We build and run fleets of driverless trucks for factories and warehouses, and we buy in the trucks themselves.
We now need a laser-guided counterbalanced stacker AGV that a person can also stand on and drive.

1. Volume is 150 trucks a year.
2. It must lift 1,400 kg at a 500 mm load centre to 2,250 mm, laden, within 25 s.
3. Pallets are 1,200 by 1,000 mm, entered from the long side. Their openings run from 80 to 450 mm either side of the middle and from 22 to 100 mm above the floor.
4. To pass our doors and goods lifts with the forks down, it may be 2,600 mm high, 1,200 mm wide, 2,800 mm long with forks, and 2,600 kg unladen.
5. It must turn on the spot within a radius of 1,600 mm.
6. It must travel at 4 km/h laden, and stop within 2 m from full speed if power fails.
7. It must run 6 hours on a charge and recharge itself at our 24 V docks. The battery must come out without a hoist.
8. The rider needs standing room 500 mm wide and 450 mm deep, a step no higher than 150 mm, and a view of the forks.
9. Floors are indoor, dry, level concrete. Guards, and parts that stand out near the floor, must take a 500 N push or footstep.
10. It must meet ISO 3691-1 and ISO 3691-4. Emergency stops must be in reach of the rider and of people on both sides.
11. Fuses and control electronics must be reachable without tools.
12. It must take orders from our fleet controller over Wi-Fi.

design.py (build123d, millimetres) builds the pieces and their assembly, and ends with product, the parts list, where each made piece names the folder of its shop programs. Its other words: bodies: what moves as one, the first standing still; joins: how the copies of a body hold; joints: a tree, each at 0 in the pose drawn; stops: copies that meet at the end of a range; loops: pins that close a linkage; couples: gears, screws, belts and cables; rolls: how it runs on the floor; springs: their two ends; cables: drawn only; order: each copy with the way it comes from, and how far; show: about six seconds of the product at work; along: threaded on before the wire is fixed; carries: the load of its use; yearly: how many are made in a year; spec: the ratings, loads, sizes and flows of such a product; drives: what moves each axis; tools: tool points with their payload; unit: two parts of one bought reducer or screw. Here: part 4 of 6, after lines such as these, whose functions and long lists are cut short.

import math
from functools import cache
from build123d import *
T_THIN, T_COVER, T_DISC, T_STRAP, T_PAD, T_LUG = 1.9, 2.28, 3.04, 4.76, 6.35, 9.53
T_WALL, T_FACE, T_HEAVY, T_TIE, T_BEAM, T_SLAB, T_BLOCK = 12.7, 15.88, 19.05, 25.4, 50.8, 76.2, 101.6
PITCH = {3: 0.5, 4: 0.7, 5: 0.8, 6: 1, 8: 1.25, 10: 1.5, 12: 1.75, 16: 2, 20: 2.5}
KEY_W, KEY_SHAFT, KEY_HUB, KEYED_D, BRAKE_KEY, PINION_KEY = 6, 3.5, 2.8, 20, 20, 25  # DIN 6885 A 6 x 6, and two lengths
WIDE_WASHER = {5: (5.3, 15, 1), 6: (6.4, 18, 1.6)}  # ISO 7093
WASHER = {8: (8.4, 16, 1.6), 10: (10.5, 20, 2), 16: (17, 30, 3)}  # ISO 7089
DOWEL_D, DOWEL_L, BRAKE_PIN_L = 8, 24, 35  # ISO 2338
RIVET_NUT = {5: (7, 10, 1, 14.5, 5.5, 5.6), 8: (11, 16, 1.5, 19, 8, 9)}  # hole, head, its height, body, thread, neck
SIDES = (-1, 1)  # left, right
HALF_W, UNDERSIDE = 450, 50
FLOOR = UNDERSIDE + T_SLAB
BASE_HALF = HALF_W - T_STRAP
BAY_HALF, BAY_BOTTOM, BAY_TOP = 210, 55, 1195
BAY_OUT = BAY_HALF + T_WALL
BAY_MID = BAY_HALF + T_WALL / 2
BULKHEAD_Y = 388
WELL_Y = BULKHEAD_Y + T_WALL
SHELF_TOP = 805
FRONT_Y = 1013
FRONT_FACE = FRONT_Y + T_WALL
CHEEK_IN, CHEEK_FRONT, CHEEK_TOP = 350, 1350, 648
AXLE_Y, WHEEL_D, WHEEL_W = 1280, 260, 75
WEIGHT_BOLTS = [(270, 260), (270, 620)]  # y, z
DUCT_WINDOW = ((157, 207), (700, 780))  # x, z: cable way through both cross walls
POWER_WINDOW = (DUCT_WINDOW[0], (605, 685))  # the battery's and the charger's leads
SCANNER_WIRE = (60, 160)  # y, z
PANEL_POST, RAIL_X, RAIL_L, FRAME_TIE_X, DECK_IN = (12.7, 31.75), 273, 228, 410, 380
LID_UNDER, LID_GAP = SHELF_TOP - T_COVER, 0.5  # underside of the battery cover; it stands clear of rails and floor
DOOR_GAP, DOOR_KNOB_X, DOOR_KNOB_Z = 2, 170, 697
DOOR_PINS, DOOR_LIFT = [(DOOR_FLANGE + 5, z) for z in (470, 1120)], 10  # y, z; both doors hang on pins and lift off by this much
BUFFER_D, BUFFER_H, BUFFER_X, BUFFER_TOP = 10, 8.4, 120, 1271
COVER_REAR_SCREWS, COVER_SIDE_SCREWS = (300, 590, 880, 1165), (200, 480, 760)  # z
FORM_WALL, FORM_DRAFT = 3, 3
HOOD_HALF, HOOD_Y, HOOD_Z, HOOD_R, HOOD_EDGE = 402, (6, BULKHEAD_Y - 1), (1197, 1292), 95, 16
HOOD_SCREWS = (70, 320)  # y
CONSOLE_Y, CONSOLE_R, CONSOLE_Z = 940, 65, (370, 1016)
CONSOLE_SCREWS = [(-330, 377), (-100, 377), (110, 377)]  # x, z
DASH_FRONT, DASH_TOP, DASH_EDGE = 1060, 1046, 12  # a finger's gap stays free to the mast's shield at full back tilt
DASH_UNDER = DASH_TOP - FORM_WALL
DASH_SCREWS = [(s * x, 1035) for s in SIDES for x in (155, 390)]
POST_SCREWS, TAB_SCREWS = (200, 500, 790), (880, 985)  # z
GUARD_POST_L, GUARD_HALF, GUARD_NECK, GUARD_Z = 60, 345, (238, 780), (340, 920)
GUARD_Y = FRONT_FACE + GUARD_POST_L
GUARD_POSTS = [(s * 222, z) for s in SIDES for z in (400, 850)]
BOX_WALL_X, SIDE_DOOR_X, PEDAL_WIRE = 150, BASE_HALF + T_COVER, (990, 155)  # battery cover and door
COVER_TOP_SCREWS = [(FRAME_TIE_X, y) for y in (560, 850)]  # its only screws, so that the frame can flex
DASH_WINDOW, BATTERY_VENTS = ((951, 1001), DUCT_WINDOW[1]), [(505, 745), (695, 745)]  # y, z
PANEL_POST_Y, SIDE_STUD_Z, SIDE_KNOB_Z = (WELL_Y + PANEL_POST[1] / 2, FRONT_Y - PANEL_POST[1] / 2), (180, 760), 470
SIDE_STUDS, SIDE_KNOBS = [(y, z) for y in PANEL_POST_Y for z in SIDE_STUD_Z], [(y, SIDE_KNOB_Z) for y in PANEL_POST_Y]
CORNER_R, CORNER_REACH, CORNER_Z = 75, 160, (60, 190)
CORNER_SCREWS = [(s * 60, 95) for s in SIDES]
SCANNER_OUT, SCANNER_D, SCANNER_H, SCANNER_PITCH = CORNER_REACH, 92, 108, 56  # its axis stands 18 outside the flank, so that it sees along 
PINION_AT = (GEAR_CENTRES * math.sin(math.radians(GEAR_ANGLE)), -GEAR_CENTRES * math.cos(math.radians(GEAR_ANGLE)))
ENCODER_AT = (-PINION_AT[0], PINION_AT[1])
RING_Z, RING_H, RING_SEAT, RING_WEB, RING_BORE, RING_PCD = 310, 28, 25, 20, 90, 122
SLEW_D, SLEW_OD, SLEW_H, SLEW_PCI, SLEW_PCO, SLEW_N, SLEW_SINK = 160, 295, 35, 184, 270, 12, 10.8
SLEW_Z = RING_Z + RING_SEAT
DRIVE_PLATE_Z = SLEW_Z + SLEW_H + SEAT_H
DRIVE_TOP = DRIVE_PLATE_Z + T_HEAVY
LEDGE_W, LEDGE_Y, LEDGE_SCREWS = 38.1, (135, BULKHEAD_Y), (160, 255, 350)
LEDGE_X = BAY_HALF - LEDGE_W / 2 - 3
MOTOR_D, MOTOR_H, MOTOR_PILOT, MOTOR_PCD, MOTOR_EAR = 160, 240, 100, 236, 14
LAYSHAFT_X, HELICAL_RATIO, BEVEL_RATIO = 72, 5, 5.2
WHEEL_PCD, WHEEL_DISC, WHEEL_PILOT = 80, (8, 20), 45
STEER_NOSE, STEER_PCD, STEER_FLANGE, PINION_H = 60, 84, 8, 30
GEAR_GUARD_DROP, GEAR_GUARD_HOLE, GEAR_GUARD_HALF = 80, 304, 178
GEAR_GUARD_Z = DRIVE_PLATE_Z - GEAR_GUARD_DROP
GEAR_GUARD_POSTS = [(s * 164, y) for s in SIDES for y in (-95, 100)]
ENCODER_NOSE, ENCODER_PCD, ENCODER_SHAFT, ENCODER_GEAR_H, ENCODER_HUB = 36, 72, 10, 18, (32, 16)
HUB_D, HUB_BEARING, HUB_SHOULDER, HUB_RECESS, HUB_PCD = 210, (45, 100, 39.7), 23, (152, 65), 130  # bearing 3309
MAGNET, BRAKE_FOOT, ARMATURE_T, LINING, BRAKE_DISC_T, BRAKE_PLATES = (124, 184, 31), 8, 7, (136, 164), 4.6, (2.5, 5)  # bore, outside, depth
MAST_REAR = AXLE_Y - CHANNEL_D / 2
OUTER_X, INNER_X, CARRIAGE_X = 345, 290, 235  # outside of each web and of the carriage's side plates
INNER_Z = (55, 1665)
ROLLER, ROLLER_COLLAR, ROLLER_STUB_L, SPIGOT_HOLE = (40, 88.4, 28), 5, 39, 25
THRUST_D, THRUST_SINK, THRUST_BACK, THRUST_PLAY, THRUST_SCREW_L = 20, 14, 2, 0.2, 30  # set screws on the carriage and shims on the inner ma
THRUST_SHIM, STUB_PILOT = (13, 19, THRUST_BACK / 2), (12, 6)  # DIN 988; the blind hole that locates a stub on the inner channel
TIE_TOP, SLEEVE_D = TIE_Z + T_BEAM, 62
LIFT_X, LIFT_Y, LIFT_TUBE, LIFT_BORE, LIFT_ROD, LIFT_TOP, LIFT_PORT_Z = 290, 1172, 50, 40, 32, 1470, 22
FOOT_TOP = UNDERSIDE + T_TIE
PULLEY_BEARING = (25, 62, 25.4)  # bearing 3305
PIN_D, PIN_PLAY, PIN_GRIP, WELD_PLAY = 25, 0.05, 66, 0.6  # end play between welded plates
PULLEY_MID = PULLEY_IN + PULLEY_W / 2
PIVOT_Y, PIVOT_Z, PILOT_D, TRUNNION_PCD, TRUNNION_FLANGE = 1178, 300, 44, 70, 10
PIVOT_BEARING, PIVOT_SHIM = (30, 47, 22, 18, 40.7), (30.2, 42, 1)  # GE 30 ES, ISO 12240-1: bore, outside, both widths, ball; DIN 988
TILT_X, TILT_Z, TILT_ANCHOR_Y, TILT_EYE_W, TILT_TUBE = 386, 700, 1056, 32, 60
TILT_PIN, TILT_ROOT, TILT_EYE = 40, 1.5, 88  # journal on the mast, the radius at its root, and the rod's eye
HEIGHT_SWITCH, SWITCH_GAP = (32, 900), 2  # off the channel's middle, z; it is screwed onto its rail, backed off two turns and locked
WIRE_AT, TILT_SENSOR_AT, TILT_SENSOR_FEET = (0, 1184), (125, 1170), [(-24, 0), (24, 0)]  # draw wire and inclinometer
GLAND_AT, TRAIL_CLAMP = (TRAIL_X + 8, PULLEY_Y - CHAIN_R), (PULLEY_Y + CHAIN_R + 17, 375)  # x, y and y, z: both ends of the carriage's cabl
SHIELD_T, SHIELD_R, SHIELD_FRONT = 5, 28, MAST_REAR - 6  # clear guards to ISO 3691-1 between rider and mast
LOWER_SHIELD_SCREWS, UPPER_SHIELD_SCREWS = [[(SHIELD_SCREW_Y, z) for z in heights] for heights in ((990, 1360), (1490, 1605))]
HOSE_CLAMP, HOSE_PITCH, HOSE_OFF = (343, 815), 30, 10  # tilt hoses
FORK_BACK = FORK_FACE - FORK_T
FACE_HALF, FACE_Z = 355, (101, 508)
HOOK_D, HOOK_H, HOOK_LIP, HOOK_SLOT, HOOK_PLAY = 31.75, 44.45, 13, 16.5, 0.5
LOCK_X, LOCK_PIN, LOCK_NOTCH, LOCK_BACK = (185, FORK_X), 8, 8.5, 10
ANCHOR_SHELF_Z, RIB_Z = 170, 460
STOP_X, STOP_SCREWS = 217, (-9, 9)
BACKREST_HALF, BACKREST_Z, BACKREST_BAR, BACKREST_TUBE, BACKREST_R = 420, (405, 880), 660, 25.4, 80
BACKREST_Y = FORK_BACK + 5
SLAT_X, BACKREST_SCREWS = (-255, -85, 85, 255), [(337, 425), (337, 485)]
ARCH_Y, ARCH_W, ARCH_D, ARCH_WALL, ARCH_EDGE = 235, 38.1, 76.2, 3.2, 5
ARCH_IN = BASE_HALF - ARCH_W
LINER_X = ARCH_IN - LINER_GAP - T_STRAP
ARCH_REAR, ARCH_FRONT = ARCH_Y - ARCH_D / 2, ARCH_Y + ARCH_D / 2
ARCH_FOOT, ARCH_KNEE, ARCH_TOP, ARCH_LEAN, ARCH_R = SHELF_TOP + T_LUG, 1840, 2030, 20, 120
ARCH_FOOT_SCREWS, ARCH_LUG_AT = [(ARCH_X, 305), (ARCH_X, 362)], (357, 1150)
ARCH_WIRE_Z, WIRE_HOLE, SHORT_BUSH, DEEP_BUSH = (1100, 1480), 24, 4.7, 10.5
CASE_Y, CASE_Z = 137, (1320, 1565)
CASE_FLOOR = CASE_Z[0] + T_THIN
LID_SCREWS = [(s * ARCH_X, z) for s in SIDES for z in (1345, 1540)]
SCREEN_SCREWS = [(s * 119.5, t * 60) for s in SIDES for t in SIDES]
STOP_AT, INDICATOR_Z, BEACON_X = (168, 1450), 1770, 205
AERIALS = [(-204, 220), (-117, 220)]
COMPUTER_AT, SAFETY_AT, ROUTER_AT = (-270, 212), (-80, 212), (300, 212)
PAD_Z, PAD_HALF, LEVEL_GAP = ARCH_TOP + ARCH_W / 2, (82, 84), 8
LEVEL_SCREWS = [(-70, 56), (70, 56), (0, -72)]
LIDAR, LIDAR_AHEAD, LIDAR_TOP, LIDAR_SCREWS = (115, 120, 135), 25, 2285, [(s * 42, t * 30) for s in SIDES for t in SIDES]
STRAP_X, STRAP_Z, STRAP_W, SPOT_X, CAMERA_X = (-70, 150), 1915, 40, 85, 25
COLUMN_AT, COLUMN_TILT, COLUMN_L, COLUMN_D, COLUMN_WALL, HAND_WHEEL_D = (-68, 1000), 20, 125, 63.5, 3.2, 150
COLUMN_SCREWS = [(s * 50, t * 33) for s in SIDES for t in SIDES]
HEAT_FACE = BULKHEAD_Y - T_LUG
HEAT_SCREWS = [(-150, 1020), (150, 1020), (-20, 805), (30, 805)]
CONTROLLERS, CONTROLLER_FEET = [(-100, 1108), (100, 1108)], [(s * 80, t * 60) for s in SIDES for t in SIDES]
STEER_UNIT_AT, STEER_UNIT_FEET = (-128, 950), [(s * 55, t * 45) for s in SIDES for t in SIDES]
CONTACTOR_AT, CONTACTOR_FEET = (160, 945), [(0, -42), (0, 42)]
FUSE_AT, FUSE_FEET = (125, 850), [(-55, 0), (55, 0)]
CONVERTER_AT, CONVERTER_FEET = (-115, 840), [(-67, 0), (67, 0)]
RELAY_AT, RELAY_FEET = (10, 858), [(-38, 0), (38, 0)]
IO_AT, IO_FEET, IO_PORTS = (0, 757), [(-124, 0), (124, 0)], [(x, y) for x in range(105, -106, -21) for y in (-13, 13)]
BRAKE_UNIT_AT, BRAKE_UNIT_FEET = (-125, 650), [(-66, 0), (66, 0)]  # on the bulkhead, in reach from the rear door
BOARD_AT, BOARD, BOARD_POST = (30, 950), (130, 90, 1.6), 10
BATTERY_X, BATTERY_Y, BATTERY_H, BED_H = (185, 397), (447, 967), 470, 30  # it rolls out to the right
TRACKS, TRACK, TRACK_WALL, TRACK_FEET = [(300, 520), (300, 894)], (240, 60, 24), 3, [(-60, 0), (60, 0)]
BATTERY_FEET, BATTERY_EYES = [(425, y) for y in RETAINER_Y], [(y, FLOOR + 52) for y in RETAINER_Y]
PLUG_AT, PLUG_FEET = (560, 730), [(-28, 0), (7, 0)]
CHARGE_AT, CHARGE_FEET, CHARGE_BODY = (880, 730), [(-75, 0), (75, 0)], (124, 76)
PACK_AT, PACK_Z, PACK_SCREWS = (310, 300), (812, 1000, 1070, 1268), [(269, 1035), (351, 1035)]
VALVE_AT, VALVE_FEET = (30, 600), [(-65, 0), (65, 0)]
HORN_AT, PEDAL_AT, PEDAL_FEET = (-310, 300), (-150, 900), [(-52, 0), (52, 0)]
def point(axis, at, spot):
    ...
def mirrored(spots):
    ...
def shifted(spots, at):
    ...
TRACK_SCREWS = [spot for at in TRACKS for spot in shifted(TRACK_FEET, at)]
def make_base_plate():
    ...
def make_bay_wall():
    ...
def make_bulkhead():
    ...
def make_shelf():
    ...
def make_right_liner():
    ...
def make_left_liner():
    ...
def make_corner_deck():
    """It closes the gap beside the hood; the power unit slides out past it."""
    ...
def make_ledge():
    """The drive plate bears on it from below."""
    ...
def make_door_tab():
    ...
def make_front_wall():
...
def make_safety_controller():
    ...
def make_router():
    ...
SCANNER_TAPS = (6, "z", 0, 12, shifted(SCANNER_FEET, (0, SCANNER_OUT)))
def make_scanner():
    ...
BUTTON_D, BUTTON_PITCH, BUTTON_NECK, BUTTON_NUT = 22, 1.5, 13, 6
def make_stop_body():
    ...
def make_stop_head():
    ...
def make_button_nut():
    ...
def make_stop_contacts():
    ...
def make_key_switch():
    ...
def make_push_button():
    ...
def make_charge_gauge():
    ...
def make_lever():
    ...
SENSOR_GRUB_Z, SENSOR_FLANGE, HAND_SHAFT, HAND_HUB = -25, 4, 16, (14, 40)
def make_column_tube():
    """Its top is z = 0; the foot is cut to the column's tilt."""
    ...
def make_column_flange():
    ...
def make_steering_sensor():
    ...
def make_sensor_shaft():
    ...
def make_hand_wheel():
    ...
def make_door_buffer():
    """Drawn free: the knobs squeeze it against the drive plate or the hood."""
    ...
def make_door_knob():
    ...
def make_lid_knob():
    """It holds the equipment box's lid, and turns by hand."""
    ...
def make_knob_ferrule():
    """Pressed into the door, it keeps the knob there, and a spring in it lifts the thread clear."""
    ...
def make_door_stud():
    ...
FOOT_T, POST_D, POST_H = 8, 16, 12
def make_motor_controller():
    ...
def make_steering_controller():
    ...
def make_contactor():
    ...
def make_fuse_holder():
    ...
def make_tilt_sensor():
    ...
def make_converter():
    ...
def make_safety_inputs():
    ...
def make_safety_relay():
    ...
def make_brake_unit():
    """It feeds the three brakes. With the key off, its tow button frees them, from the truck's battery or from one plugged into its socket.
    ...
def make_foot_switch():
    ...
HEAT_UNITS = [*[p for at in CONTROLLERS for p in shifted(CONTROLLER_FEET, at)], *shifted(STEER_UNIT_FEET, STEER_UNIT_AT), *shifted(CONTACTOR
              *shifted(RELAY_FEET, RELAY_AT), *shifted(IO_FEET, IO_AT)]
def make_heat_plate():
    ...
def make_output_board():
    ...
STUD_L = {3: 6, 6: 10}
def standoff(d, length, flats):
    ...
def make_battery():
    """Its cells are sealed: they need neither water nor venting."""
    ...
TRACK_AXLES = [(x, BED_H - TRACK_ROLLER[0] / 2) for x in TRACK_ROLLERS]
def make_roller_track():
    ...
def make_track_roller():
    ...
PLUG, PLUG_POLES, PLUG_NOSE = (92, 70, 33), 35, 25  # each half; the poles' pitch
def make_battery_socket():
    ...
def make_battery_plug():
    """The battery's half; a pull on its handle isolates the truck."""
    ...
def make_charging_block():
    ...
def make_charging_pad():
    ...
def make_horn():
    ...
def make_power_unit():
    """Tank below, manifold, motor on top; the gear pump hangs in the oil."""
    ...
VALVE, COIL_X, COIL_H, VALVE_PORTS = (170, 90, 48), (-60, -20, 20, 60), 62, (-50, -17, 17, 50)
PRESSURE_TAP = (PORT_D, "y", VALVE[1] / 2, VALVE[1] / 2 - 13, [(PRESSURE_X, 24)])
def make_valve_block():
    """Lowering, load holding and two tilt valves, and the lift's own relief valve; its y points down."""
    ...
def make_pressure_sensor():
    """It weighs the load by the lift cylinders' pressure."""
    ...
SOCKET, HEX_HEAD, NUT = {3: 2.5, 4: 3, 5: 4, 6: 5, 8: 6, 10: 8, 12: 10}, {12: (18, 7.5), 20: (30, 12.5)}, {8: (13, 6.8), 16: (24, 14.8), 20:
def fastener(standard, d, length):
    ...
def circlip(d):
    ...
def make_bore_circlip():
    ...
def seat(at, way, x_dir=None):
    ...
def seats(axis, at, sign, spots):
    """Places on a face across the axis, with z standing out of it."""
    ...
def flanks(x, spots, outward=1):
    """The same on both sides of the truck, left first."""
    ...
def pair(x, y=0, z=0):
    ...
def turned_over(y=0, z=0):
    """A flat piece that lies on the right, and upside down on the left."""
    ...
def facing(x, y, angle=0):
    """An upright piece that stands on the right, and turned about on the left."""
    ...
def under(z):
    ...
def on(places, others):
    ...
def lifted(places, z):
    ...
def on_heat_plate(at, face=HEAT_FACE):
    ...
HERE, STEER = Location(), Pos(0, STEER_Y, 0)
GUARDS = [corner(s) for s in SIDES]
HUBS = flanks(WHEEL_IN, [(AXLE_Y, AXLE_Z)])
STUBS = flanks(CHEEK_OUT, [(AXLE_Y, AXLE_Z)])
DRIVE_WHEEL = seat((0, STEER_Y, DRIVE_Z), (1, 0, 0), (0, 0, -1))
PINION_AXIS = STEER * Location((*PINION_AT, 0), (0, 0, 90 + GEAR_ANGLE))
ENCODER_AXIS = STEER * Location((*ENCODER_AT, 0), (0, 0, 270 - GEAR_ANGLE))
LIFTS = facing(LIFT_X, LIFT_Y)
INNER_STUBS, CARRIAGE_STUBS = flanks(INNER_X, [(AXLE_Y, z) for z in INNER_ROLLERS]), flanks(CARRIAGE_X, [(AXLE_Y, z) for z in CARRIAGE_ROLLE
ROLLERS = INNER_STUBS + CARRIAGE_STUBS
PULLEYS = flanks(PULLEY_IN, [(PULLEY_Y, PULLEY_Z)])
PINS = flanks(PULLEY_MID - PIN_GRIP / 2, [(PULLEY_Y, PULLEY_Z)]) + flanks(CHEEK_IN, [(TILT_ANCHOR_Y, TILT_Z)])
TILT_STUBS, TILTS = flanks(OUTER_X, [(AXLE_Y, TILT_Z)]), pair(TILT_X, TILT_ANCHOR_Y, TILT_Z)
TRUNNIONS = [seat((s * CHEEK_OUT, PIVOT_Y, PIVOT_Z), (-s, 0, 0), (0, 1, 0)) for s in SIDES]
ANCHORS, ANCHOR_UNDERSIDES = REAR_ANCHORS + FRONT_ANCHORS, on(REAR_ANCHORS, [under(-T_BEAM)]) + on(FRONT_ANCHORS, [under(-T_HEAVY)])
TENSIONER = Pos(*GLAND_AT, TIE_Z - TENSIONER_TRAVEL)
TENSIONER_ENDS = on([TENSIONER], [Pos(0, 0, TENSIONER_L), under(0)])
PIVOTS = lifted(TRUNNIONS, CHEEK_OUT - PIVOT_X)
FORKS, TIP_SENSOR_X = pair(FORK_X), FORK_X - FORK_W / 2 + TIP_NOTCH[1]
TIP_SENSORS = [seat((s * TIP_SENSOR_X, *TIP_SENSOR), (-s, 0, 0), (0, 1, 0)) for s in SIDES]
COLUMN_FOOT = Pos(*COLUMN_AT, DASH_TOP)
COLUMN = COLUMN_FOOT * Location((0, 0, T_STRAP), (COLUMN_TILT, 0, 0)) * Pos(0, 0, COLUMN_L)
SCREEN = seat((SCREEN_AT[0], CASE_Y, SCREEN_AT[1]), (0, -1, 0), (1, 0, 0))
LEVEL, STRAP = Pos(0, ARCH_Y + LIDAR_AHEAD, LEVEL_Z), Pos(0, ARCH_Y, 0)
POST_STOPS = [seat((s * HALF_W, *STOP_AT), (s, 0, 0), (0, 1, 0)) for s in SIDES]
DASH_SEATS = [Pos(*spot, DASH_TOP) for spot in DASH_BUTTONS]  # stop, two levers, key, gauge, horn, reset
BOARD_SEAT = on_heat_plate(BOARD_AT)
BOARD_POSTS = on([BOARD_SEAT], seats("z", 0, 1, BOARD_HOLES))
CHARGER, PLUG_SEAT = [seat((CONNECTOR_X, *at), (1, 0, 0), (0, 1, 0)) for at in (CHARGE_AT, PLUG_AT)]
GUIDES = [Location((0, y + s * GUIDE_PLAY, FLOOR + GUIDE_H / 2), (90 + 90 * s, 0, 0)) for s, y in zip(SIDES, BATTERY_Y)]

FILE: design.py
BED = [Pos(*at, FLOOR) for at in TRACKS]
BED_ROLLERS = on(BED, seats("y", 0, 1, TRACK_AXLES))
KNOBS = seats("y", 0, -1, mirrored([(DOOR_KNOB_X, DOOR_KNOB_Z)])) + seats("x", SIDE_DOOR_X, 1, SIDE_KNOBS)
VALVE_SEAT = seat((VALVE_AT[0], FRONT_FACE, VALVE_AT[1]), (0, 1, 0), (1, 0, 0))
PACK = Pos(*PACK_AT, 0)
BUSHES = on(GUARDS, seats("y", -T_PAD, -1, [(0, SCANNER_WIRE[1])])) + flanks(LINER_X, [(ARCH_Y, ARCH_WIRE_Z[0])], -1) + flanks(ARCH_IN, [(ARCH_Y, ARCH_WIRE_Z[1])], -1)
BUSHES += seats("z", PAD_Z - ARCH_W, -1, [LAMP_WIRE]) + seats("y", ARCH_FRONT, 1, [LIDAR_WIRE]) + seats("x", BOX_WALL_X, -1, [PEDAL_WIRE])
DEEP_BUSHES = seats("z", DASH_UNDER - T_PAD, -1, [COLUMN_WIRE]) + flanks(BAY_HALF, [SCANNER_WIRE], -1)
DUCT_X, DUCT_Z = [sum(ends) / 2 for ends in DUCT_WINDOW]
DUCTS = [seat((DUCT_X, y, DUCT_Z), (0, way, 0), (1, 0, 0)) for y, way in ((BULKHEAD_Y, -1), (FRONT_FACE, 1), (GUARD_Y, -1))] + [seat((BOX_WALL_X + T_COVER, sum(DASH_WINDOW[0]) / 2, DUCT_Z), (1, 0, 0), (0, 1, 0))]
DUCTS += [seat((DUCT_X, BULKHEAD_Y, sum(POWER_WINDOW[1]) / 2), (0, -1, 0), (1, 0, 0))]
RAILS = [Pos(RAIL_X, y, LID_UNDER - LID_GAP) for y in (WELL_Y + T_HEAVY / 2, FRONT_Y - T_HEAVY / 2)] + [Location((BOX_WALL_X + T_COVER + 1 + T_HEAVY / 2, sum(BATTERY_Y) / 2, FLOOR + T_WALL), (0, 0, 90))]
TRAIL_SEAT, HOSE_SEATS = seat((CARRIAGE_IN, *TRAIL_CLAMP), (-1, 0, 0), (0, -1, 0)), [seat((x, FRONT_FACE, z), (0, 1, 0), (1, 0, 0)) for x, z in mirrored([HOSE_CLAMP])]
DASH_SCREW_SEATS = seats("z", DASH_TOP, 1, DASH_SCREWS)
HOOD_SEATS = seats("z", HOOD_Z[1], 1, mirrored([(BAY_MID, y) for y in HOOD_SCREWS]))
ARCH_FOOT_SEATS = seats("z", ARCH_FOOT, 1, mirrored(ARCH_FOOT_SCREWS))
SHIELD_SCREWS = LOWER_SHIELD_SCREWS + UPPER_SHIELD_SCREWS
SHIELD_SEATS = flanks(OUTER_X + SHIELD_T, SHIELD_SCREWS)
SWITCH_SEATS = on(facing(OUTER_X, AXLE_Y, 90), seats("y", 0, -1, [HEIGHT_SWITCH]))
SIDE_SCREW_Y = FRONT_Y + T_WALL / 2

# Screws of the wheels, drive unit, mast and carriage are set with medium threadlocker.
FASTENERS = {  # standard, thread, length, places
    "Weight bolt": ("ISO4017", 20, 220, flanks(BAY_OUT + T_BLOCK + T_SLAB, WEIGHT_BOLTS)),
    "Weight nut": ("ISO7040", 20, 0, flanks(BAY_HALF, WEIGHT_BOLTS, -1)),
    "Hub screw": ("ISO7380", 6, 16, on(HUBS, seats("z", HUB_RECESS[1] + CAP_T, 1, HUB_SCREWS))),
    "Wheel brake screw": ("ISO4762", 8, 25, on(HUBS, seats("z", BRAKE_SEAT + BRAKE_FOOT, 1, WHEEL_BRAKE_SCREWS))),
    "Guard screw": ("ISO4762", 10, 25, on(GUARDS, seats("y", -T_PAD, -1, CORNER_SCREWS))),
    "Scanner screw": ("ISO4762", 6, 16, on(GUARDS, seats("z", CORNER_Z[0], -1, SCANNER_FEET))),
    "Ring screw": ("ISO4762", 10, 35, on([STEER], seats("z", RING_Z + RING_WEB, 1, RING_SCREWS))),
    "Outer race screw": ("ISO4762", 10, 45, on([STEER], seats("z", SLEW_Z + SLEW_H - SLEW_SINK, 1, SLEW_OUTER))),
    "Inner race screw": ("ISO4762", 10, 50, on([STEER], seats("z", DRIVE_TOP, 1, SLEW_INNER))),
    "Wheel bolt": ("ISO4017", 12, 30, on([STEER], seats("x", WHEEL_DISC[0], -1, WHEEL_SCREWS))),
    "Motor screw": ("ISO4762", 8, 30, on([STEER], seats("z", DRIVE_TOP + MOTOR_EAR, 1, MOTOR_FEET))),
    "Brake screw": ("ISO4762", 6, 60, on([STEER], seats("z", BRAKE_TOP, 1, BRAKE_SCREWS))),
    "Motor encoder screw": ("ISO4762", 4, 10, on([STEER], seats("z", BRAKE_TOP + 3, 1, TACHO_SCREWS))),
    "Steering screw": ("ISO4762", 6, 20, on([STEER], seats("z", DRIVE_TOP + STEER_FLANGE, 1, shifted(STEER_FEET, PINION_AT) + shifted(ENCODER_FEET, ENCODER_AT)))),
    "End screw": ("ISO4762", 6, 16, [PINION_AXIS * under(PINION_Z - 3), COLUMN * Pos(0, 0, HAND_HUB[1] + 3)]),
    "Gear set screw": ("ISO4026", 5, 12, on([ENCODER_AXIS], seats("x", ENCODER_HUB[0] / 2, 1, [(0, ENCODER_GEAR_Z + GRUB_Z)]))),
    "Gear guard screw": ("ISO4762", 6, 12, on([STEER], seats("z", GEAR_GUARD_Z - T_THIN, -1, GEAR_GUARD_POSTS))),
    "Ledge bolt": ("ISO4762", 12, 45, seats("z", DRIVE_TOP + T_TIE, 1, mirrored([(LEDGE_X, y) for y in LEDGE_SCREWS]))),
    "Heat plate screw": ("ISO4762", 8, 20, seats("y", HEAT_FACE, -1, HEAT_SCREWS)),
    "Unit screw": ("ISO4762", 6, 16, seats("y", HEAT_FACE - FOOT_T, -1, HEAT_UNITS)),
    "Brake supply screw": ("ISO4762", 6, 20, seats("y", BULKHEAD_Y - FOOT_T, -1, shifted(BRAKE_UNIT_FEET, BRAKE_UNIT_AT))),
    "Board screw": ("ISO4762", 3, 6, lifted(BOARD_POSTS, BOARD_POST + BOARD[2])),
    "Pack screw": ("ISO4762", 10, 30, seats("y", WELL_Y, 1, PACK_SCREWS)),
    "Valve screw": ("ISO4762", 8, 60, on([VALVE_SEAT], seats("z", VALVE[2], 1, VALVE_FEET))),
    "Track screw": ("ISO4762", 8, 16, seats("z", FLOOR + TRACK_WALL, 1, TRACK_SCREWS)),
    "Battery screw": ("ISO4762", 10, 20, seats("z", FLOOR + T_PAD, 1, BATTERY_FEET) + seats("x", BATTERY_X[1] + T_PAD, 1, BATTERY_EYES)),
    "Plug screw": ("ISO4762", 6, 40, on([PLUG_SEAT], seats("z", PLUG[2], 1, PLUG_FEET))),
    "Pedal screw": ("ISO4762", 6, 20, seats("z", FLOOR + FOOT_T, 1, shifted(PEDAL_FEET, PEDAL_AT))),
    "Cylinder foot bolt": ("ISO4017", 12, 40, on(LIFTS, [under(UNDERSIDE)])),
    "Rod bolt": ("ISO4017", 12, 45, lifted(LIFTS, INNER_Z[1] + T_TIE)),
    "Mast sensor screw": ("ISO4762", 6, 20, seats("z", FOOT_TOP + FOOT_T, 1, REEL_FEET + shifted(TILT_SENSOR_FEET, TILT_SENSOR_AT))),
    "Cable clamp screw": ("ISO4762", 6, 55, lifted([TRAIL_SEAT], TRAIL_CLAMP_H)),
    "Hose clamp screw": ("ISO4762", 6, 30, lifted(HOSE_SEATS, HOSE_CLAMP_H)),
    "Stop screw": ("ISO4762", 8, 55, seats("y", MAST_REAR + 38.1, 1, mirrored([(STOP_X + dx, STOP_Z) for dx in STOP_SCREWS]))),
    "Thrust set screw": ("ISO4026", 12, THRUST_SCREW_L, on(CARRIAGE_STUBS, [under(THRUST_SEAT - THRUST_SCREW_L)])),
    "Anchor lock nut": ("ISO4032", 16, 0, lifted(ANCHOR_UNDERSIDES, NUT[16][1])),
    "Anchor nut": ("ISO4032", 16, 0, ANCHOR_UNDERSIDES + ANCHORS),
    "Carriage sensor screw": ("ISO4762", 5, 25, seats("z", ANCHOR_SHELF_Z, -1, shifted(CAMERA_FEET, PALLET_CAMERA_AT) + shifted(CAMERA_FEET, LOAD_SENSOR_AT))),
    "Shield screw": ("ISO7380", 6, 16, lifted(SHIELD_SEATS, WIDE_WASHER[6][2])),
    "Trunnion screw": ("ISO4762", 10, 25, on(TRUNNIONS, seats("z", -TRUNNION_FLANGE, -1, TRUNNION_HOLES))),
    "Tip sensor screw": ("ISO4762", 3, 16, flanks(TIP_SENSOR_X - 10, TIP_SCREWS, -1)),
    "Backrest bolt": ("ISO4017", 12, 25, seats("y", FORK_BACK + T_LUG, 1, mirrored(BACKREST_SCREWS))),
    "Arch foot screw": ("ISO4762", 10, 25, lifted(ARCH_FOOT_SEATS, WASHER[10][2])),
    "Arch lug screw": ("ISO4762", 8, 30, flanks(ARCH_IN + T_LUG, [ARCH_LUG_AT])),
    "Arch lug nut": ("ISO7040", 8, 0, flanks(LINER_X, [ARCH_LUG_AT], -1)),
    "Screen screw": ("ISO4762", 3, 6, on([SCREEN], seats("z", -T_THIN, -1, SCREEN_SCREWS))),
    "Module screw": ("ISO4762", 4, 10, seats("z", CASE_Z[0], -1, CASE_SCREWS)),
    "Lidar screw": ("ISO4762", 5, 12, on([LEVEL], seats("z", 0, -1, LIDAR_SCREWS))),
    "Levelling screw": ("ISO4762", 6, 25, on([LEVEL], seats("z", T_PAD, 1, LEVEL_SCREWS))),
    "Camera screw": ("ISO4762", 5, 12, seats("z", STRAP_Z, -1, shifted(CAMERA_FEET, (CAMERA_X, ARCH_Y)))),
    "Lamp nut": ("ISO4032", 8, 0, [Pos(SPOT_X, ARCH_Y, STRAP_Z + T_STRAP)]),
    "Rear cover screw": ("ISO7380", 6, 12, seats("y", 0, -1, mirrored([(BAY_MID, z) for z in COVER_REAR_SCREWS]))),
    "Side cover screw": ("ISO7380", 6, 12, flanks(HALF_W, [(BULKHEAD_Y + T_WALL / 2, z) for z in COVER_SIDE_SCREWS])),
    "Hood screw": ("ISO7380", 6, 12, lifted(HOOD_SEATS, WIDE_WASHER[6][2])),
    "Battery cover screw": ("ISO7380", 6, 12, seats("z", SHELF_TOP, 1, COVER_TOP_SCREWS)),
    "Charging block screw": ("ISO4762", 6, 16, on([CHARGER], seats("z", FOOT_T, 1, CHARGE_FEET))),
    "Front guard screw": ("ISO7380", 6, 12, seats("y", GUARD_Y + T_THIN, 1, GUARD_POSTS)),
    "Console screw": ("ISO7380", 6, 12, seats("y", CONSOLE_Y, -1, CONSOLE_SCREWS) + flanks(HALF_W, [(SIDE_SCREW_Y, z) for z in TAB_SCREWS])),
    "Side post screw": ("ISO7380", 6, 16, flanks(HALF_W, [(SIDE_SCREW_Y, z) for z in POST_SCREWS])),
    "Dash screw": ("ISO7380", 5, 12, lifted(DASH_SCREW_SEATS, WIDE_WASHER[5][2])),
    "Column screw": ("ISO7380", 6, 16, on([COLUMN_FOOT], seats("z", T_STRAP, 1, COLUMN_SCREWS))),
    "Sensor screw": ("ISO7380", 5, 12, on([COLUMN], flanks(COLUMN_D / 2, [(0, SENSOR_GRUB_Z)]))),
}


def put(make, places, *sizes):
    piece = make(*sizes)
    return [place * piece for place in places]


def fasteners(name):
    *size, places = FASTENERS[name]
    return put(fastener, places, *size)


if __name__ == "__main__":
    assembly = Compound(children=[
        HERE * make_base_plate(),  # Base plate-1
        *put(make_bay_wall, pair(BAY_MID)),  # Bay wall
        HERE * make_bulkhead(),  # Bulkhead-1
        *put(make_shelf, turned_over(z=SHELF_TOP - T_WALL / 2)),  # Shelf
        HERE * make_left_liner(),  # Left liner-1
        HERE * make_right_liner(),  # Right liner-1
        *put(make_corner_deck, turned_over(z=BAY_TOP - T_STRAP / 2)),  # Corner deck
        *put(make_ledge, turned_over(z=DRIVE_TOP + T_TIE / 2)),  # Ledge
        *put(make_door_tab, turned_over(z=DOOR_KNOB_Z)),  # Door tab
        HERE * make_front_wall(),  # Front wall-1
        *put(make_cheek, pair(CHEEK_IN + T_HEAVY / 2)),  # Cheek
        *put(make_tilt_lug, pair(CHEEK_IN + PIN_GRIP - T_WALL / 2)),  # Tilt lug
        *put(make_wheel_stub, STUBS),  # Wheel stub
        HERE * make_console_floor(),  # Console floor-1
        HERE * make_dash_shelf(),  # Dash shelf-1
        *put(make_panel_post, [Pos(BASE_HALF - PANEL_POST[0] / 2, y, 0) for y in PANEL_POST_Y]),  # Panel post
        *put(make_cover_rail, RAILS),  # Cover rail
        Pos(0, 0, LID_UNDER) * make_frame_tie(),  # Frame tie-1
        HERE * make_connector_plate(),  # Connector plate-1
        *put(make_battery_guide, GUIDES),  # Battery guide
        *put(make_dowel, flanks(BAY_OUT, DOOR_PINS, -1)),  # Door pin
        *put(make_inner_counterweight, pair(BAY_OUT + T_BLOCK / 2)),  # Inner counterweight
        *put(make_outer_counterweight, pair(BAY_OUT + T_BLOCK + T_SLAB / 2)),  # Outer counterweight
        *put(make_guard_web, GUARDS),  # Guard web
        *put(make_guard_plate, on(GUARDS, [Pos(0, 0, CORNER_Z[0]), Pos(0, 0, CORNER_Z[1] - T_PAD)])),  # Guard plate
        *put(make_scanner, on(GUARDS, [Pos(0, -SCANNER_OUT, CORNER_Z[0] + T_PAD)])),  # Safety scanner
        *put(make_wheel_hub, HUBS),  # Wheel hub
        *put(make_load_tyre, HUBS),  # Load tyre
        *put(inner_ring, lifted(HUBS, HUB_SHOULDER), *HUB_BEARING),  # Wheel bearing inner ring
        *put(outer_ring, lifted(HUBS, HUB_SHOULDER), *HUB_BEARING),  # Wheel bearing outer ring
        *put(circlip, lifted(HUBS, CAP_Z), HUB_BEARING[0]),  # Wheel circlip
        *put(make_hub_cap, HUBS),  # Hub cap
        *put(make_wheel_brake_body, HUBS),  # Wheel brake body
        *put(make_wheel_brake_disc, on(HUBS, [Pos(0, 0, z) for z in BRAKE_SLOTS])),  # Wheel brake disc
        *put(make_dowel, on(HUBS, seats("z", ARMATURE_FACE + 0.6, 1, BRAKE_PINS)), BRAKE_PIN_L),  # Wheel brake pin
        STEER * make_drive_plate(),  # Drive plate-1
        STEER * Pos(0, 0, SLEW_Z + SLEW_H) * make_seat_ring(),  # Seat ring-1
        STEER * Pos(0, 0, SLEW_Z) * make_slewing_inner_ring(),  # Slewing bearing inner ring-1
        STEER * Pos(0, 0, SLEW_Z) * make_slewing_outer_ring(),  # Slewing bearing outer ring-1
        STEER * Pos(0, 0, RING_Z) * make_ring_gear(),  # Ring gear-1
        STEER * make_gearbox_case(),  # Gearbox case-1
        STEER * make_gearbox_input(),  # Gearbox input-1
        STEER * Pos(LAYSHAFT_X, 0, 0) * make_gearbox_layshaft(),  # Gearbox layshaft-1
        STEER * make_gearbox_output(),  # Gearbox output-1
        DRIVE_WHEEL * make_drive_wheel(),  # Drive wheel-1
        DRIVE_WHEEL * make_drive_tyre(),  # Drive tyre-1
        STEER * make_traction_stator(),  # Traction stator-1
        STEER * make_traction_rotor(),  # Traction rotor-1
        STEER * Pos(0, 0, MOTOR_TOP + 13) * make_key(BRAKE_KEY),  # Brake key-1
        PINION_AXIS * Pos(0, 0, PINION_Z + PINION_H / 2) * make_key(PINION_KEY),  # Pinion key-1
        STEER * make_brake_body(),  # Brake body-1
        STEER * make_brake_disc(),  # Brake disc-1
        STEER * make_motor_encoder(),  # Motor encoder-1
        STEER * Pos(*PINION_AT, 0) * make_steering_motor(),  # Steering motor-1
        PINION_AXIS * make_steering_shaft(),  # Steering motor shaft-1
        PINION_AXIS * Pos(0, 0, PINION_Z) * make_steering_pinion(),  # Steering pinion-1
        *put(make_end_washer, [PINION_AXIS * under(PINION_Z), COLUMN * Pos(0, 0, HAND_HUB[1])]),  # End washer
        STEER * Pos(*ENCODER_AT, 0) * make_steering_encoder(),  # Steering encoder-1
        ENCODER_AXIS * make_encoder_shaft(),  # Steering encoder shaft-1
        ENCODER_AXIS * Pos(0, 0, ENCODER_GEAR_Z) * make_encoder_gear(),  # Encoder gear-1
        *put(standoff, on([STEER], seats("z", DRIVE_PLATE_Z, -1, GEAR_GUARD_POSTS)), 6, GEAR_GUARD_DROP, 10),  # Gear guard standoff
        STEER * make_gear_guard(),  # Gear guard-1
        HERE * make_heat_plate(),  # Heat plate-1
        *put(make_motor_controller, map(on_heat_plate, CONTROLLERS)),  # Motor controller
        on_heat_plate(STEER_UNIT_AT) * make_steering_controller(),  # Steering controller-1
        on_heat_plate(CONTACTOR_AT) * make_contactor(),  # Main contactor-1

        on_heat_plate(FUSE_AT) * make_fuse_holder(),  # Main fuse-1
        on_heat_plate(CONVERTER_AT) * make_converter(),  # Converter-1
        on_heat_plate(IO_AT) * make_safety_inputs(),  # Safety input module-1
        on_heat_plate(RELAY_AT) * make_safety_relay(),  # Safety relay-1
        on_heat_plate(BRAKE_UNIT_AT, BULKHEAD_Y) * make_brake_unit(),  # Brake supply-1
        *put(standoff, BOARD_POSTS, 3, BOARD_POST, 5.5),  # Board standoff
        BOARD_SEAT * Pos(0, 0, BOARD_POST) * make_output_board(),  # Output board-1
        Pos(*HORN_AT, SHELF_TOP) * make_horn(),  # Horn-1
        PACK * make_power_unit(),  # Power unit-1
        VALVE_SEAT * make_valve_block(),  # Valve block-1
        *put(make_pressure_sensor, on([VALVE_SEAT], seats("y", PRESSURE_TAP[2], 1, PRESSURE_TAP[4]))),  # Pressure sensor
        *put(make_roller_track, BED),  # Battery track
        *put(make_track_roller, BED_ROLLERS),  # Battery roller
        HERE * make_battery(),  # Battery-1
        HERE * make_battery_retainer(),  # Battery retainer-1
        PLUG_SEAT * make_battery_socket(),  # Battery socket-1
        PLUG_SEAT * make_battery_plug(),  # Battery plug-1
        Pos(*PEDAL_AT, FLOOR) * make_foot_switch(),  # Foot switch-1
        HERE * make_mast_foot(),  # Mast foot-1
        *put(make_outer_channel, facing(OUTER_X, AXLE_Y, 90)),  # Outer channel
        HERE * make_mast_tie(),  # Mast tie-1
        *put(make_shield_lug, [Pos(s * (OUTER_X - T_LUG / 2), 0, z) for s in SIDES for _, z in SHIELD_SCREWS]),  # Shield lug
        HERE * make_lower_shield(),  # Lower shield-1
        HERE * make_upper_shield(),  # Upper shield-1
        *put(washer, SHIELD_SEATS, *WIDE_WASHER[6]),  # Shield washer
        *put(make_pivot_lug, turned_over(z=PIVOT_Z)),  # Pivot lug
        *put(make_tilt_stub, TILT_STUBS),  # Tilt stub
        *put(make_pivot_inner_ring, PIVOTS),  # Pivot bearing inner ring
        *put(make_pivot_outer_ring, PIVOTS),  # Pivot bearing outer ring
        *put(washer, lifted(TRUNNIONS, PILOT_L), *PIVOT_SHIM),  # Pivot shim
        *put(make_trunnion, TRUNNIONS),  # Trunnion
        *put(make_grease_nipple_nipple, on(TRUNNIONS, [under(-TRUNNION_FLANGE)])),  # Grease nipple
        *put(make_tilt_barrel, TILTS),  # Tilt cylinder barrel
        *put(make_tilt_rod, TILTS),  # Tilt cylinder rod
        *put(make_clevis_pin, PINS),  # Clevis pin
        *put(circlip, lifted(PINS, PIN_GRIP + WELD_PLAY + 0.05), PIN_D),  # Pin circlip
        *put(circlip, lifted(TILT_STUBS, TILT_SEAT + TILT_EYE_W + 0.65), TILT_PIN),  # Tilt circlip
        *put(make_lift_barrel, LIFTS),  # Lift cylinder barrel
        *put(make_lift_rod, LIFTS),  # Lift cylinder rod
        *put(make_cylinder_sleeve, pair(LIFT_X, LIFT_Y, TIE_TOP)),  # Cylinder sleeve
        *put(make_burst_valve, on(LIFTS, seats("x", LIFT_PORT[2], -1, LIFT_PORT[4]))),  # Burst valve
        Pos(*WIRE_AT, 0) * make_height_encoder(),  # Height encoder-1
        Pos(*TILT_SENSOR_AT, FOOT_TOP) * make_tilt_sensor(),  # Tilt sensor-1
        TENSIONER * make_tensioner_tube(),  # Tensioner tube-1
        TENSIONER * make_tensioner_spring(),  # Tensioner spring-1
        *put(washer, TENSIONER_ENDS, *WASHER[16]),  # Tensioner washer
        *put(make_cable_gland, lifted(TENSIONER_ENDS, WASHER[16][2])),  # Cable gland
        TRAIL_SEAT * make_cable_clamp(),  # Cable clamp-1
        *put(make_hose_clamp, HOSE_SEATS),  # Hose clamp
        *put(make_proximity_switch, SWITCH_SEATS),  # Height switch
        *put(make_switch_nut, SWITCH_SEATS),  # Switch nut
        *put(make_chain_anchor, ANCHORS),  # Chain anchor
        *put(make_spring_pin_pin, on(ANCHORS, seats("y", SPRING_PIN_L / 2, 1, [(0, ANCHOR_PIN_Z)]))),  # Anchor pin
        *put(make_inner_channel, facing(INNER_X, AXLE_Y, 90)),  # Inner channel
        *put(make_cam_rail, facing(INNER_X, AXLE_Y, 90)),  # Cam rail
        HERE * make_lower_tie(),  # Lower tie-1
        HERE * make_head_plate(),  # Head plate-1
        *put(make_pulley_cheek, [Pos(s * PULLEY_MID + t * (PIN_GRIP - T_LUG) / 2, 0, 0) for s in SIDES for t in SIDES]),  # Pulley cheek
        *put(make_carriage_stop, pair(STOP_X)),  # Carriage stop
        *put(make_wire_clip, seats("y", MAST_REAR - T_HEAVY, -1, [(WIRE_AT[0], WIRE_CLIP_Z)])),  # Wire clip
        *put(make_blind_stub, INNER_STUBS),  # Blind stub
        *put(washer, on(INNER_STUBS, [Pos(0, 0, THRUST_SEAT - k * THRUST_SHIM[2]) for k in (2, 1)]), *THRUST_SHIM),  # Thrust shim
        *put(make_roller_stub, CARRIAGE_STUBS),  # Roller stub
        *put(inner_ring, lifted(ROLLERS, ROLLER_COLLAR), *ROLLER),  # Mast roller inner ring
        *put(outer_ring, lifted(ROLLERS, ROLLER_COLLAR), *ROLLER),  # Mast roller outer ring
        *put(circlip, lifted(ROLLERS, ROLLER_COLLAR + ROLLER[2]), ROLLER[0]),  # Roller circlip
        *put(make_thrust_pad, lifted(ROLLERS, THRUST_SEAT + T_DISC)),  # Thrust pad
        *put(make_thrust_disc, lifted(ROLLERS, THRUST_SEAT)),  # Thrust disc
        *put(make_chain_pulley, PULLEYS),  # Chain pulley
        *put(inner_ring, lifted(PULLEYS, PULLEY_SEAT[0]), *PULLEY_BEARING),  # Pulley bearing inner ring
        *put(outer_ring, lifted(PULLEYS, PULLEY_SEAT[0]), *PULLEY_BEARING),  # Pulley bearing outer ring
        *put(make_bore_circlip, lifted(PULLEYS, PULLEY_SEAT[1])),  # Pulley circlip
        *put(make_pulley_spacer, on(PULLEYS, [Pos(0, 0, PULLEY_SEAT[0] - SPACER_L), Pos(0, 0, PULLEY_SEAT[1])])),  # Pulley spacer
        *put(make_carriage_side, pair(CARRIAGE_X - T_HEAVY / 2)),  # Carriage side
        HERE * make_fork_plate(),  # Fork plate-1
        HERE * make_anchor_shelf(),  # Anchor shelf-1
        HERE * make_carriage_rib(),  # Carriage rib-1
        *put(make_camera, [Pos(*PALLET_CAMERA_AT, ANCHOR_TOP), Location((CAMERA_X, ARCH_Y, STRAP_Z + T_STRAP), (0, 0, 180))]),  # Camera
        Pos(*LOAD_SENSOR_AT, ANCHOR_TOP) * make_load_sensor(),  # Load sensor-1
        FORKS[0] * make_left_fork(),  # Left fork-1
        FORKS[1] * make_right_fork(),  # Right fork-1
        *put(make_fork_lock, on(FORKS, [Pos(0, FORK_BACK - LOCK_BACK, FACE_Z[1] + HOOK_H - HOOK_LIP)])),  # Fork lock
        *put(make_tip_sensor, TIP_SENSORS),  # Fork tip sensor
        Pos(0, BACKREST_Y, 0) * make_backrest_hoop(),  # Backrest hoop-1
        Pos(0, BACKREST_Y, BACKREST_BAR) * make_backrest_bar(),  # Backrest bar-1
        *put(make_backrest_slat, [Pos(x, BACKREST_Y, 0) for x in SLAT_X]),  # Backrest slat
        *put(make_backrest_foot, [Location((0, FORK_BACK + T_LUG / 2, 0), (0, 0, a)) for a in (180, 0)]),  # Backrest foot
        HERE * make_arch(),  # Arch-1
        *put(make_arch_side_plate, pair(HALF_W - T_STRAP / 2)),  # Arch side plate
        *put(make_arch_foot, turned_over(z=SHELF_TOP + T_LUG / 2)),  # Arch foot
        *put(make_arch_lug, pair(ARCH_IN + T_LUG / 2)),  # Arch lug
        *put(washer, on(flanks(ARCH_IN, [ARCH_LUG_AT], -1), [HERE, Pos(0, 0, WASHER[8][2])]), *WASHER[8]),  # Arch lug shim
        *put(washer, ARCH_FOOT_SEATS, *WASHER[10]),  # Arch foot washer
        HERE * make_equipment_box(),  # Equipment box-1
        HERE * make_box_lid(),  # Box lid-1
        Pos(0, ARCH_Y + LIDAR_AHEAD, PAD_Z) * make_lidar_pad(),  # Lidar pad-1
        *put(make_levelling_spring, on([LEVEL], seats("z", -LEVEL_GAP, 1, LEVEL_SCREWS))),  # Levelling buffer
        LEVEL * make_levelling_plate(),  # Levelling plate-1
        LEVEL * Pos(0, 0, T_PAD) * make_lidar_body(),  # Lidar body-1
        LEVEL * Pos(0, 0, T_PAD) * make_lidar_head(),  # Lidar head-1
        STRAP * make_lamp_strap(),  # Lamp strap-1
        STRAP * Pos(SPOT_X, 0, STRAP_Z) * make_spot_lamp(),  # Spot lamp-1
        STRAP * Pos(SPOT_X, 0, STRAP_Z) * make_spot_lens(),  # Spot lens-1
        *put(rivet_nut, seats("y", ARCH_FRONT, 1, LID_SCREWS), 5),  # Lid rivet nut
        *put(rivet_nut, seats("y", ARCH_REAR, -1, [(BEACON_X, ARCH_TOP)]), 8),  # Sounder rivet nut
        *put(make_beacon, seats("y", ARCH_REAR - RIVET_NUT[8][2], -1, [(BEACON_X, ARCH_TOP)])),  # Sounder
        *put(make_indicator, flanks(HALF_W, [(ARCH_Y, INDICATOR_Z)])),  # Indicator
        *put(make_aerial, seats("z", CASE_Z[1], 1, AERIALS)),  # Aerial
        *put(make_aerial_nut, seats("z", CASE_Z[1] - T_THIN, -1, AERIALS)),  # Aerial nut
        SCREEN * make_touchscreen(),  # Touchscreen-1
        SCREEN * make_screen_glass(),  # Screen glass-1
        Pos(*COMPUTER_AT, CASE_FLOOR) * make_navigation_computer(),  # Navigation computer-1
        Pos(*SAFETY_AT, CASE_FLOOR) * make_safety_controller(),  # Safety controller-1
        Pos(*ROUTER_AT, CASE_FLOOR) * make_router(),  # Router-1
        *put(make_stop_body, POST_STOPS + DASH_SEATS[:1]),  # Stop button body
        *put(make_stop_head, POST_STOPS + DASH_SEATS[:1]),  # Stop button head
        *put(make_stop_contacts, POST_STOPS + DASH_SEATS[:1]),  # Stop button contacts
        *put(make_button_nut, on(POST_STOPS, [under(-T_STRAP)]) + on(DASH_SEATS, [under(-FORM_WALL)])),  # Button nut
        *put(make_lever, DASH_SEATS[1:3]),  # Joystick
        DASH_SEATS[3] * make_key_switch(),  # Key switch-1
        DASH_SEATS[4] * make_charge_gauge(),  # Charge gauge-1
        DASH_SEATS[5] * make_push_button(),  # Horn button-1
        DASH_SEATS[6] * make_push_button(),  # Reset button-1
        COLUMN_FOOT * make_column_flange(),  # Column flange-1
        COLUMN * make_column_tube(),  # Column tube-1
        COLUMN * make_steering_sensor(),  # Steering sensor-1
        COLUMN * make_sensor_shaft(),  # Steering sensor shaft-1
        COLUMN * make_hand_wheel(),  # Steering wheel-1
        *put(make_cable_bush, BUSHES, SHORT_BUSH),  # Cable bush
        *put(make_cable_bush, DEEP_BUSHES, DEEP_BUSH),  # Deep cable bush
        *put(make_duct_grommet, DUCTS),  # Duct grommet
        *put(washer, HOOD_SEATS, *WIDE_WASHER[6]),  # Hood washer
        *put(washer, DASH_SCREW_SEATS, *WIDE_WASHER[5]),  # Dash washer
        *put(make_door_buffer, seats("y", T_THIN, 1, mirrored([(BUFFER_X, DRIVE_PLATE_Z + T_HEAVY / 2), (BUFFER_X, BUFFER_TOP)]))),  # Door buffer
        HERE * make_left_cover(),  # Left cover-1
        HERE * make_right_cover(),  # Right cover-1
        HERE * make_door(),  # Door-1
        *put(make_door_knob, KNOBS),  # Door knob
        *put(make_knob_ferrule, KNOBS),  # Door knob ferrule
        HERE * make_hood(),  # Hood-1
        HERE * make_console(),  # Console-1
        HERE * make_dash(),  # Dash-1
        HERE * make_left_side_post(),  # Left side post-1
        HERE * make_right_side_post(),  # Right side post-1
        *put(standoff, seats("y", FRONT_FACE, 1, GUARD_POSTS), 6, GUARD_POST_L, 10),  # Guard standoff
        HERE * make_front_guard(),  # Front guard-1
        HERE * make_battery_cover(),  # Battery cover-1
        HERE * make_battery_door(),  # Battery door-1
        *put(make_door_stud, seats("x", BASE_HALF, 1, SIDE_STUDS)),  # Door stud
        CHARGER * make_charging_block(),  # Charging block-1
        *put(make_charging_pad, [CHARGER * Pos(0, s * 19, 0) for s in SIDES]),  # Charging pad
        HERE * make_floor_mat(),  # Floor mat-1
        HERE * make_back_pad(),  # Back pad-1
        *fasteners("Weight bolt"),  # Weight bolt
        *fasteners("Weight nut"),  # Weight nut
        *fasteners("Hub screw"),  # Hub screw
        *fasteners("Wheel brake screw"),  # Wheel brake screw
        *fasteners("Guard screw"),  # Guard screw
        *fasteners("Scanner screw"),  # Scanner screw
        *fasteners("Ring screw"),  # Ring screw
        *fasteners("Outer race screw"),  # Outer race screw
        *fasteners("Inner race screw"),  # Inner race screw
        *fasteners("Wheel bolt"),  # Wheel bolt
        *fasteners("Motor screw"),  # Motor screw
        *fasteners("Brake screw"),  # Brake screw
        *fasteners("Motor encoder screw"),  # Motor encoder screw
        *fasteners("Steering screw"),  # Steering screw
        *fasteners("End screw"),  # End screw
        *fasteners("Gear set screw"),  # Gear set screw
        *fasteners("Gear guard screw"),  # Gear guard screw
        *fasteners("Ledge bolt"),  # Ledge bolt
        *fasteners("Heat plate screw"),  # Heat plate screw
        *fasteners("Unit screw"),  # Unit screw
        *fasteners("Brake supply screw"),  # Brake supply screw
        *fasteners("Board screw"),  # Board screw
        *fasteners("Pack screw"),  # Pack screw
        *fasteners("Valve screw"),  # Valve screw
        *fasteners("Track screw"),  # Track screw
        *fasteners("Battery screw"),  # Battery screw
        *fasteners("Plug screw"),  # Plug screw
        *fasteners("Pedal screw"),  # Pedal screw
        *fasteners("Cylinder foot bolt"),  # Cylinder foot bolt
        *fasteners("Rod bolt"),  # Rod bolt
        *fasteners("Mast sensor screw"),  # Mast sensor screw
        *fasteners("Cable clamp screw"),  # Cable clamp screw
        *fasteners("Hose clamp screw"),  # Hose clamp screw
        *fasteners("Stop screw"),  # Stop screw
        *fasteners("Thrust set screw"),  # Thrust set screw
        *fasteners("Anchor lock nut"),  # Anchor lock nut
        *fasteners("Anchor nut"),  # Anchor nut
        *fasteners("Carriage sensor screw"),  # Carriage sensor screw
        *fasteners("Shield screw"),  # Shield screw
        *fasteners("Trunnion screw"),  # Trunnion screw
        *fasteners("Tip sensor screw"),  # Tip sensor screw
        *fasteners("Backrest bolt"),  # Backrest bolt
        *fasteners("Arch foot screw"),  # Arch foot screw
        *fasteners("Arch lug screw"),  # Arch lug screw
        *fasteners("Arch lug nut"),  # Arch lug nut
        *fasteners("Screen screw"),  # Screen screw
        *fasteners("Module screw"),  # Module screw
        *put(make_lid_knob, seats("y", LID_Y + T_THIN, 1, LID_SCREWS)),  # Lid knob
        *fasteners("Lidar screw"),  # Lidar screw
        *fasteners("Levelling screw"),  # Levelling screw
        *fasteners("Camera screw"),  # Camera screw
        *fasteners("Lamp nut"),  # Lamp nut
        *fasteners("Rear cover screw"),  # Rear cover screw
        *fasteners("Side cover screw"),  # Side cover screw
        *fasteners("Hood screw"),  # Hood screw
        *fasteners("Battery cover screw"),  # Battery cover screw
        *fasteners("Charging block screw"),  # Charging block screw
        *fasteners("Front guard screw"),  # Front guard screw
        *fasteners("Console screw"),  # Console screw
        *fasteners("Side post screw"),  # Side post screw
        *fasteners("Dash screw"),  # Dash screw
        *fasteners("Column screw"),  # Column screw
        *fasteners("Sensor screw"),  # Sensor screw
    ])


# ================================================================ product
YELLOW, DARK, BLACK, GREY = "#f4b81e paint", "#343133 paint", "#1d1d1f paint", "#4b4749 paint"
S235, S355, DC01, C45, CRMO = "mild steel S235", "structural steel S355", "steel DC01", "steel C45", "alloy steel 42CrMo4"
MADE = [
    (S235, BLACK, "Base plate, Inner counterweight, Outer counterweight, Console floor, Dash shelf, Column flange, Column tube, Carriage stop, Battery retainer"),
    (S235, YELLOW, "Bay wall, Bulkhead, Shelf, Corner deck, Ledge, Door tab, Front wall, Panel post, Cover rail, Frame tie, Connector plate, Battery guide, Left side post, Right side post"),
    (S235, GREY, "Left liner, Right liner, Arch, Arch side plate, Arch foot, Arch lug, Lidar pad, Lamp strap"),
    (S235, DARK, "Backrest hoop, Backrest bar, Backrest slat, Cam rail, Shield lug"),
    (S235, "zinc steel", "Thrust disc, Tensioner tube"),
    (S355, YELLOW, "Cheek, Tilt lug, Wheel stub"),
    (S355, DARK, "Mast foot, Outer channel, Mast tie, Pivot lug, Tilt stub, Inner channel, Lower tie, Head plate, Pulley cheek, Blind stub, Roller stub, Carriage side, Fork plate, Anchor shelf, Carriage rib, Backrest foot"),
    (S355, BLACK, "Drive plate, Wheel hub, Hub cap, Guard web, Guard plate"),
    (S355, "zinc steel", "Seat ring, Pulley spacer"),
    (DC01, YELLOW, "Left cover, Right cover, Battery door"),
    (DC01, DARK, "Door, Console, Front guard, Battery cover, Gear guard"),
    (DC01, GREY, "Equipment box, Box lid"),
    (C45, "blackened steel", "Ring gear, Steering pinion, Chain pulley"),
    (CRMO, "zinc steel", "Trunnion, Clevis pin"),
    ("stainless steel 304", "stainless steel", "Tensioner spring"),
    ("acetal (POM)", "white plastic", "Thrust pad, Encoder gear"),
    ("aluminium 6061-T6", "aluminium", "Heat plate, Levelling plate"),
    ("ABS", "#f4b81e plastic", "Hood"),
    ("ABS", "#29282a plastic", "Dash"),
    ("PET", "clear", "Lower shield, Upper shield"),
    ("rubber", "black rubber", "Floor mat"),
    ("foam", "black foam", "Back pad"),
    ("FR4", "green", "Output board"),
]


def threads(d, axis, a, b, spots=((0, 0),), male=False, pitch=None):
    return [{"male": male, "d": d, "pitch": pitch or PITCH[d], "from": point(axis, a, spot), "to": point(axis, b, spot)} for spot in spots]


def unit(name, material, finish, grams, *tapped):
    return {"bought": name, "material": material, "finish": finish, "grams": grams, **({"threads": sum(tapped, [])} if tapped else {})}


def clip(name, grams):
    return unit(name, "spring steel", "blackened spring steel", grams) | {"flexible": True}


def bearing(name, sold_as, inner, outer):
    return {f"{name} inner ring": unit(sold_as, "bearing steel", "ground steel", inner), f"{name} outer ring": unit(sold_as, "bearing steel", "ground steel", outer)}


def rivet_threads(d):
    *_, body, thread, _ = RIVET_NUT[d]
    return threads(d, "z", thread - body, -body)


def standoff_threads(d, length):
    return threads(d, "z", 0, -STUD_L[d], male=True) + threads(d, "z", length, length - 2.5 * d)


GEARBOX = "drive gearbox, helical and spiral bevel, 26:1, 500 N m, wheel load 1,600 kg, in oil with lip seals"
TRACTION = "induction traction motor 24 V 2.2 kW 2800 rpm, 7.5 N m"
BRAKE = "spring-applied brake 16 N m, 24 V 30 W, bore 20"
WHEEL_BRAKE = "spring-applied twin-disc load wheel brake 160 N m, 184 x 124 x 56, 24 V 50 W"
STEERING = "brushless planetary gear motor 24 V 400 W, 50:1, with encoder"
ANGLE = "absolute multi-turn encoder, 10 mm shaft, CAN, 24 V"
SLEWING = "bolted crossed roller bearing 160 x 295 x 35, static 173 kN"
LIFT = "single-acting hydraulic cylinder 40/32 x 1125, 180 bar"
TILT = "hydraulic cylinder 50/30 x 42, greased spherical eyes for pins of 25 and 40 mm, 180 bar"
DRIVE_TYRE = "polyurethane drive wheel 230 x 75, 5 holes on PCD 80, 1,600 kg"
NAVIGATOR = "navigation lidar 360 degrees, 24 V 36 W, Ethernet"
SPOT = "blue spot LED lamp 24 V 8 W"
HMI = "touch display 10 inch, 24 V 10 W"
STOP = "emergency stop button 22 mm, 40 mm head, twist release, 2 NC"
HAND_SENSOR = "steer-by-wire sensor with friction brake, two channels, 24 V"
CHARGING = "charging connector with two pads, fuse, docking switch and relay with feedback contact, 24 V 100 A"
FORK = "forged sensor fork ISO 2328 II A, 100 x 40 x 1000, 1,000 kg at 500 mm, proof loaded to ISO 2330"
CONNECTOR = "keyed battery connector 350 A for 70 mm2 leads, four auxiliary contacts, both halves, with pull handle"
ROLLER_TRACK = "roller track 240 long, four steel rollers 25 x 50 on ball bearings, 80 kg each"
CAPTIVE_KNOB = "captive knurled knob screw M6, 32 mm, with press-in ferrule"
NECK = threads(BUTTON_D, "z", -0.5, -BUTTON_NECK, male=True, pitch=BUTTON_PITCH)
PORT_THREAD = threads(PORT_D, "z", 0, -11, male=True, pitch=PORT_PITCH)
BOUGHT = {
    "Safety scanner": unit("safety laser scanner 270 degrees, PL d, 24 V 4 W", "aluminium", "#27242a plastic", 700, threads(*SCANNER_TAPS)),
    "Load tyre": unit("press-on polyurethane tyre 260 x 75 x 210, 1,800 kg", "polyurethane on a steel band", "#1c2220 plastic", 3600),
    **bearing("Wheel bearing", "double-row ball bearing 3309-2RS, 45 x 100 x 39.7", 550, 800),
    **bearing("Mast roller", "mast roller bearing 40 x 88.4 x 28, sealed", 280, 620),
    **bearing("Pulley bearing", "double-row ball bearing 3305-2RS, 25 x 62 x 25.4", 130, 220),
    **bearing("Pivot bearing", "spherical plain bearing GE30ES, 30 x 47 x 22, static 310 kN", 75, 85),
    "Pivot shim": unit("shim ring 30 x 42 x 1, steel, DIN 988", "steel", "steel", 5.3),
    "Thrust shim": unit("shim ring 13 x 19 x 1, steel, DIN 988", "steel", "steel", 1.2),
    "Wheel brake body": unit(WHEEL_BRAKE, "steel and copper", "zinc steel", 5000),
    "Wheel brake disc": unit(WHEEL_BRAKE, "steel disc with linings", "blackened steel", 320),
    **{name: {"bought": f"ISO2338 {DOWEL_D}x{length}"} for name, length in (("Wheel brake pin", BRAKE_PIN_L), ("Door pin", DOWEL_L))},
    **{name: {"bought": f"ISO7089 M{d}"} for name, d in (("Arch lug shim", 8), ("Arch foot washer", 10), ("Tensioner washer", 16))},
    "Wheel circlip": clip("shaft circlip DIN 471 45 x 1.75, groove 42.5 x 1.85", 7.2),
    **dict.fromkeys(("Roller circlip", "Tilt circlip"), clip("shaft circlip DIN 471 40 x 1.75, groove 37.5 x 1.85", 6)),
    "Pin circlip": clip("shaft circlip DIN 471 25 x 1.2, groove 23.9 x 1.3", 1.8),
    "Pulley circlip": clip("bore circlip DIN 472 62 x 2, groove 65 x 2.15", 12),
    "Slewing bearing inner ring": unit(SLEWING, "bearing steel", "ground steel", 4854, threads(*SLEW_TAPS)),
    "Slewing bearing outer ring": unit(SLEWING, "bearing steel", "ground steel", 6546),
    "Gearbox case": unit(GEARBOX, "cast iron", GREY, 19000, threads(*GEARBOX_TAPS)),
    "Gearbox input": unit(GEARBOX, "hardened steel", "ground steel", 430),
    "Gearbox layshaft": unit(GEARBOX, "hardened steel", "ground steel", 3000),
    "Gearbox output": unit(GEARBOX, "hardened steel", "ground steel", 4300, threads(*OUTPUT_TAPS)),
    "Drive wheel": unit(DRIVE_TYRE, "cast iron", BLACK, 5200),
    "Drive tyre": unit(DRIVE_TYRE, "polyurethane", "#23261f plastic", 1200),
    "Traction stator": unit(TRACTION, "steel, copper and aluminium", "#5a5d60 paint", 16000, threads(*BRAKE_TAPS)),
    "Traction rotor": unit(TRACTION, "steel", "ground steel", 7500),
    "Brake key": unit("parallel key DIN6885 A 6 x 6 x 20", "steel C45", "steel", 5.3),
    "Pinion key": unit("parallel key DIN6885 A 6 x 6 x 25", "steel C45", "steel", 6.7),
    "Brake body": unit(BRAKE, "steel", "zinc steel", 2350, threads(*TACHO_TAPS)),
    "Brake disc": unit(BRAKE, "steel hub, disc with linings", "blackened steel", 255),
    "Motor encoder": unit("bearingless incremental encoder, two separate outputs, 12 mm shaft, 24 V", "aluminium", "black plastic", 120),
    "Steering motor": unit(STEERING, "steel and aluminium", BLACK, 5200),
    "Steering motor shaft": unit(STEERING, "hardened steel", "ground steel", 420, threads(*PINION_TAP)),
    "End washer": unit("thick washer 6.6 x 28 x 3", "steel", "zinc steel", 14),
    "Steering encoder": unit(ANGLE, "aluminium", "aluminium", 420),
    "Steering encoder shaft": unit(ANGLE, "stainless steel", "stainless steel", 60),
    "Motor controller": unit("AC motor controller 24 V 250 A, CAN, with brake output and safe torque off", "aluminium and plastic", "black plastic", 1700),
    "Steering controller": unit("three-phase steering controller 24 V 50 A, CAN, two processors", "aluminium and plastic", "black plastic", 750),
    "Main contactor": unit("sealed DC contactor 24 V 500 A with mirror contact", "plastic and copper", "#d9d2bd plastic", 650),
    "Main fuse": unit("fuse holder with 325 A strip fuse, 125 A charging fuse, 50 A steering fuse, 30 A control fuse and 10 A brake fuse", "plastic and copper", "#8a2a1c plastic", 190),

    "Converter": unit("isolated DC converter 24 V to 24 V 500 W, four fused outputs, remote switch input", "aluminium", "aluminium", 1000),
    "Safety input module": unit("safety input module, 22 M12 sockets, 4 safety outputs 24 V 2 A, CAN safety bus", "PC", "#f2d21b plastic", 520),
    "Safety relay": unit("safety relay PL e, 24 V, four paths of two force-guided contacts 8 A, feedback loop", "PC", "#f2d21b plastic", 260),
    "Brake supply": unit("brake supply module 24 V 8 A, three outputs with holding voltage, tow button and socket for an outside 24 V battery", "aluminium and plastic", "black plastic", 450),
    "Board standoff": unit("male-female hexagon standoff M3 x 10 + 6", "brass", "brass", 2, standoff_threads(3, BOARD_POST)),
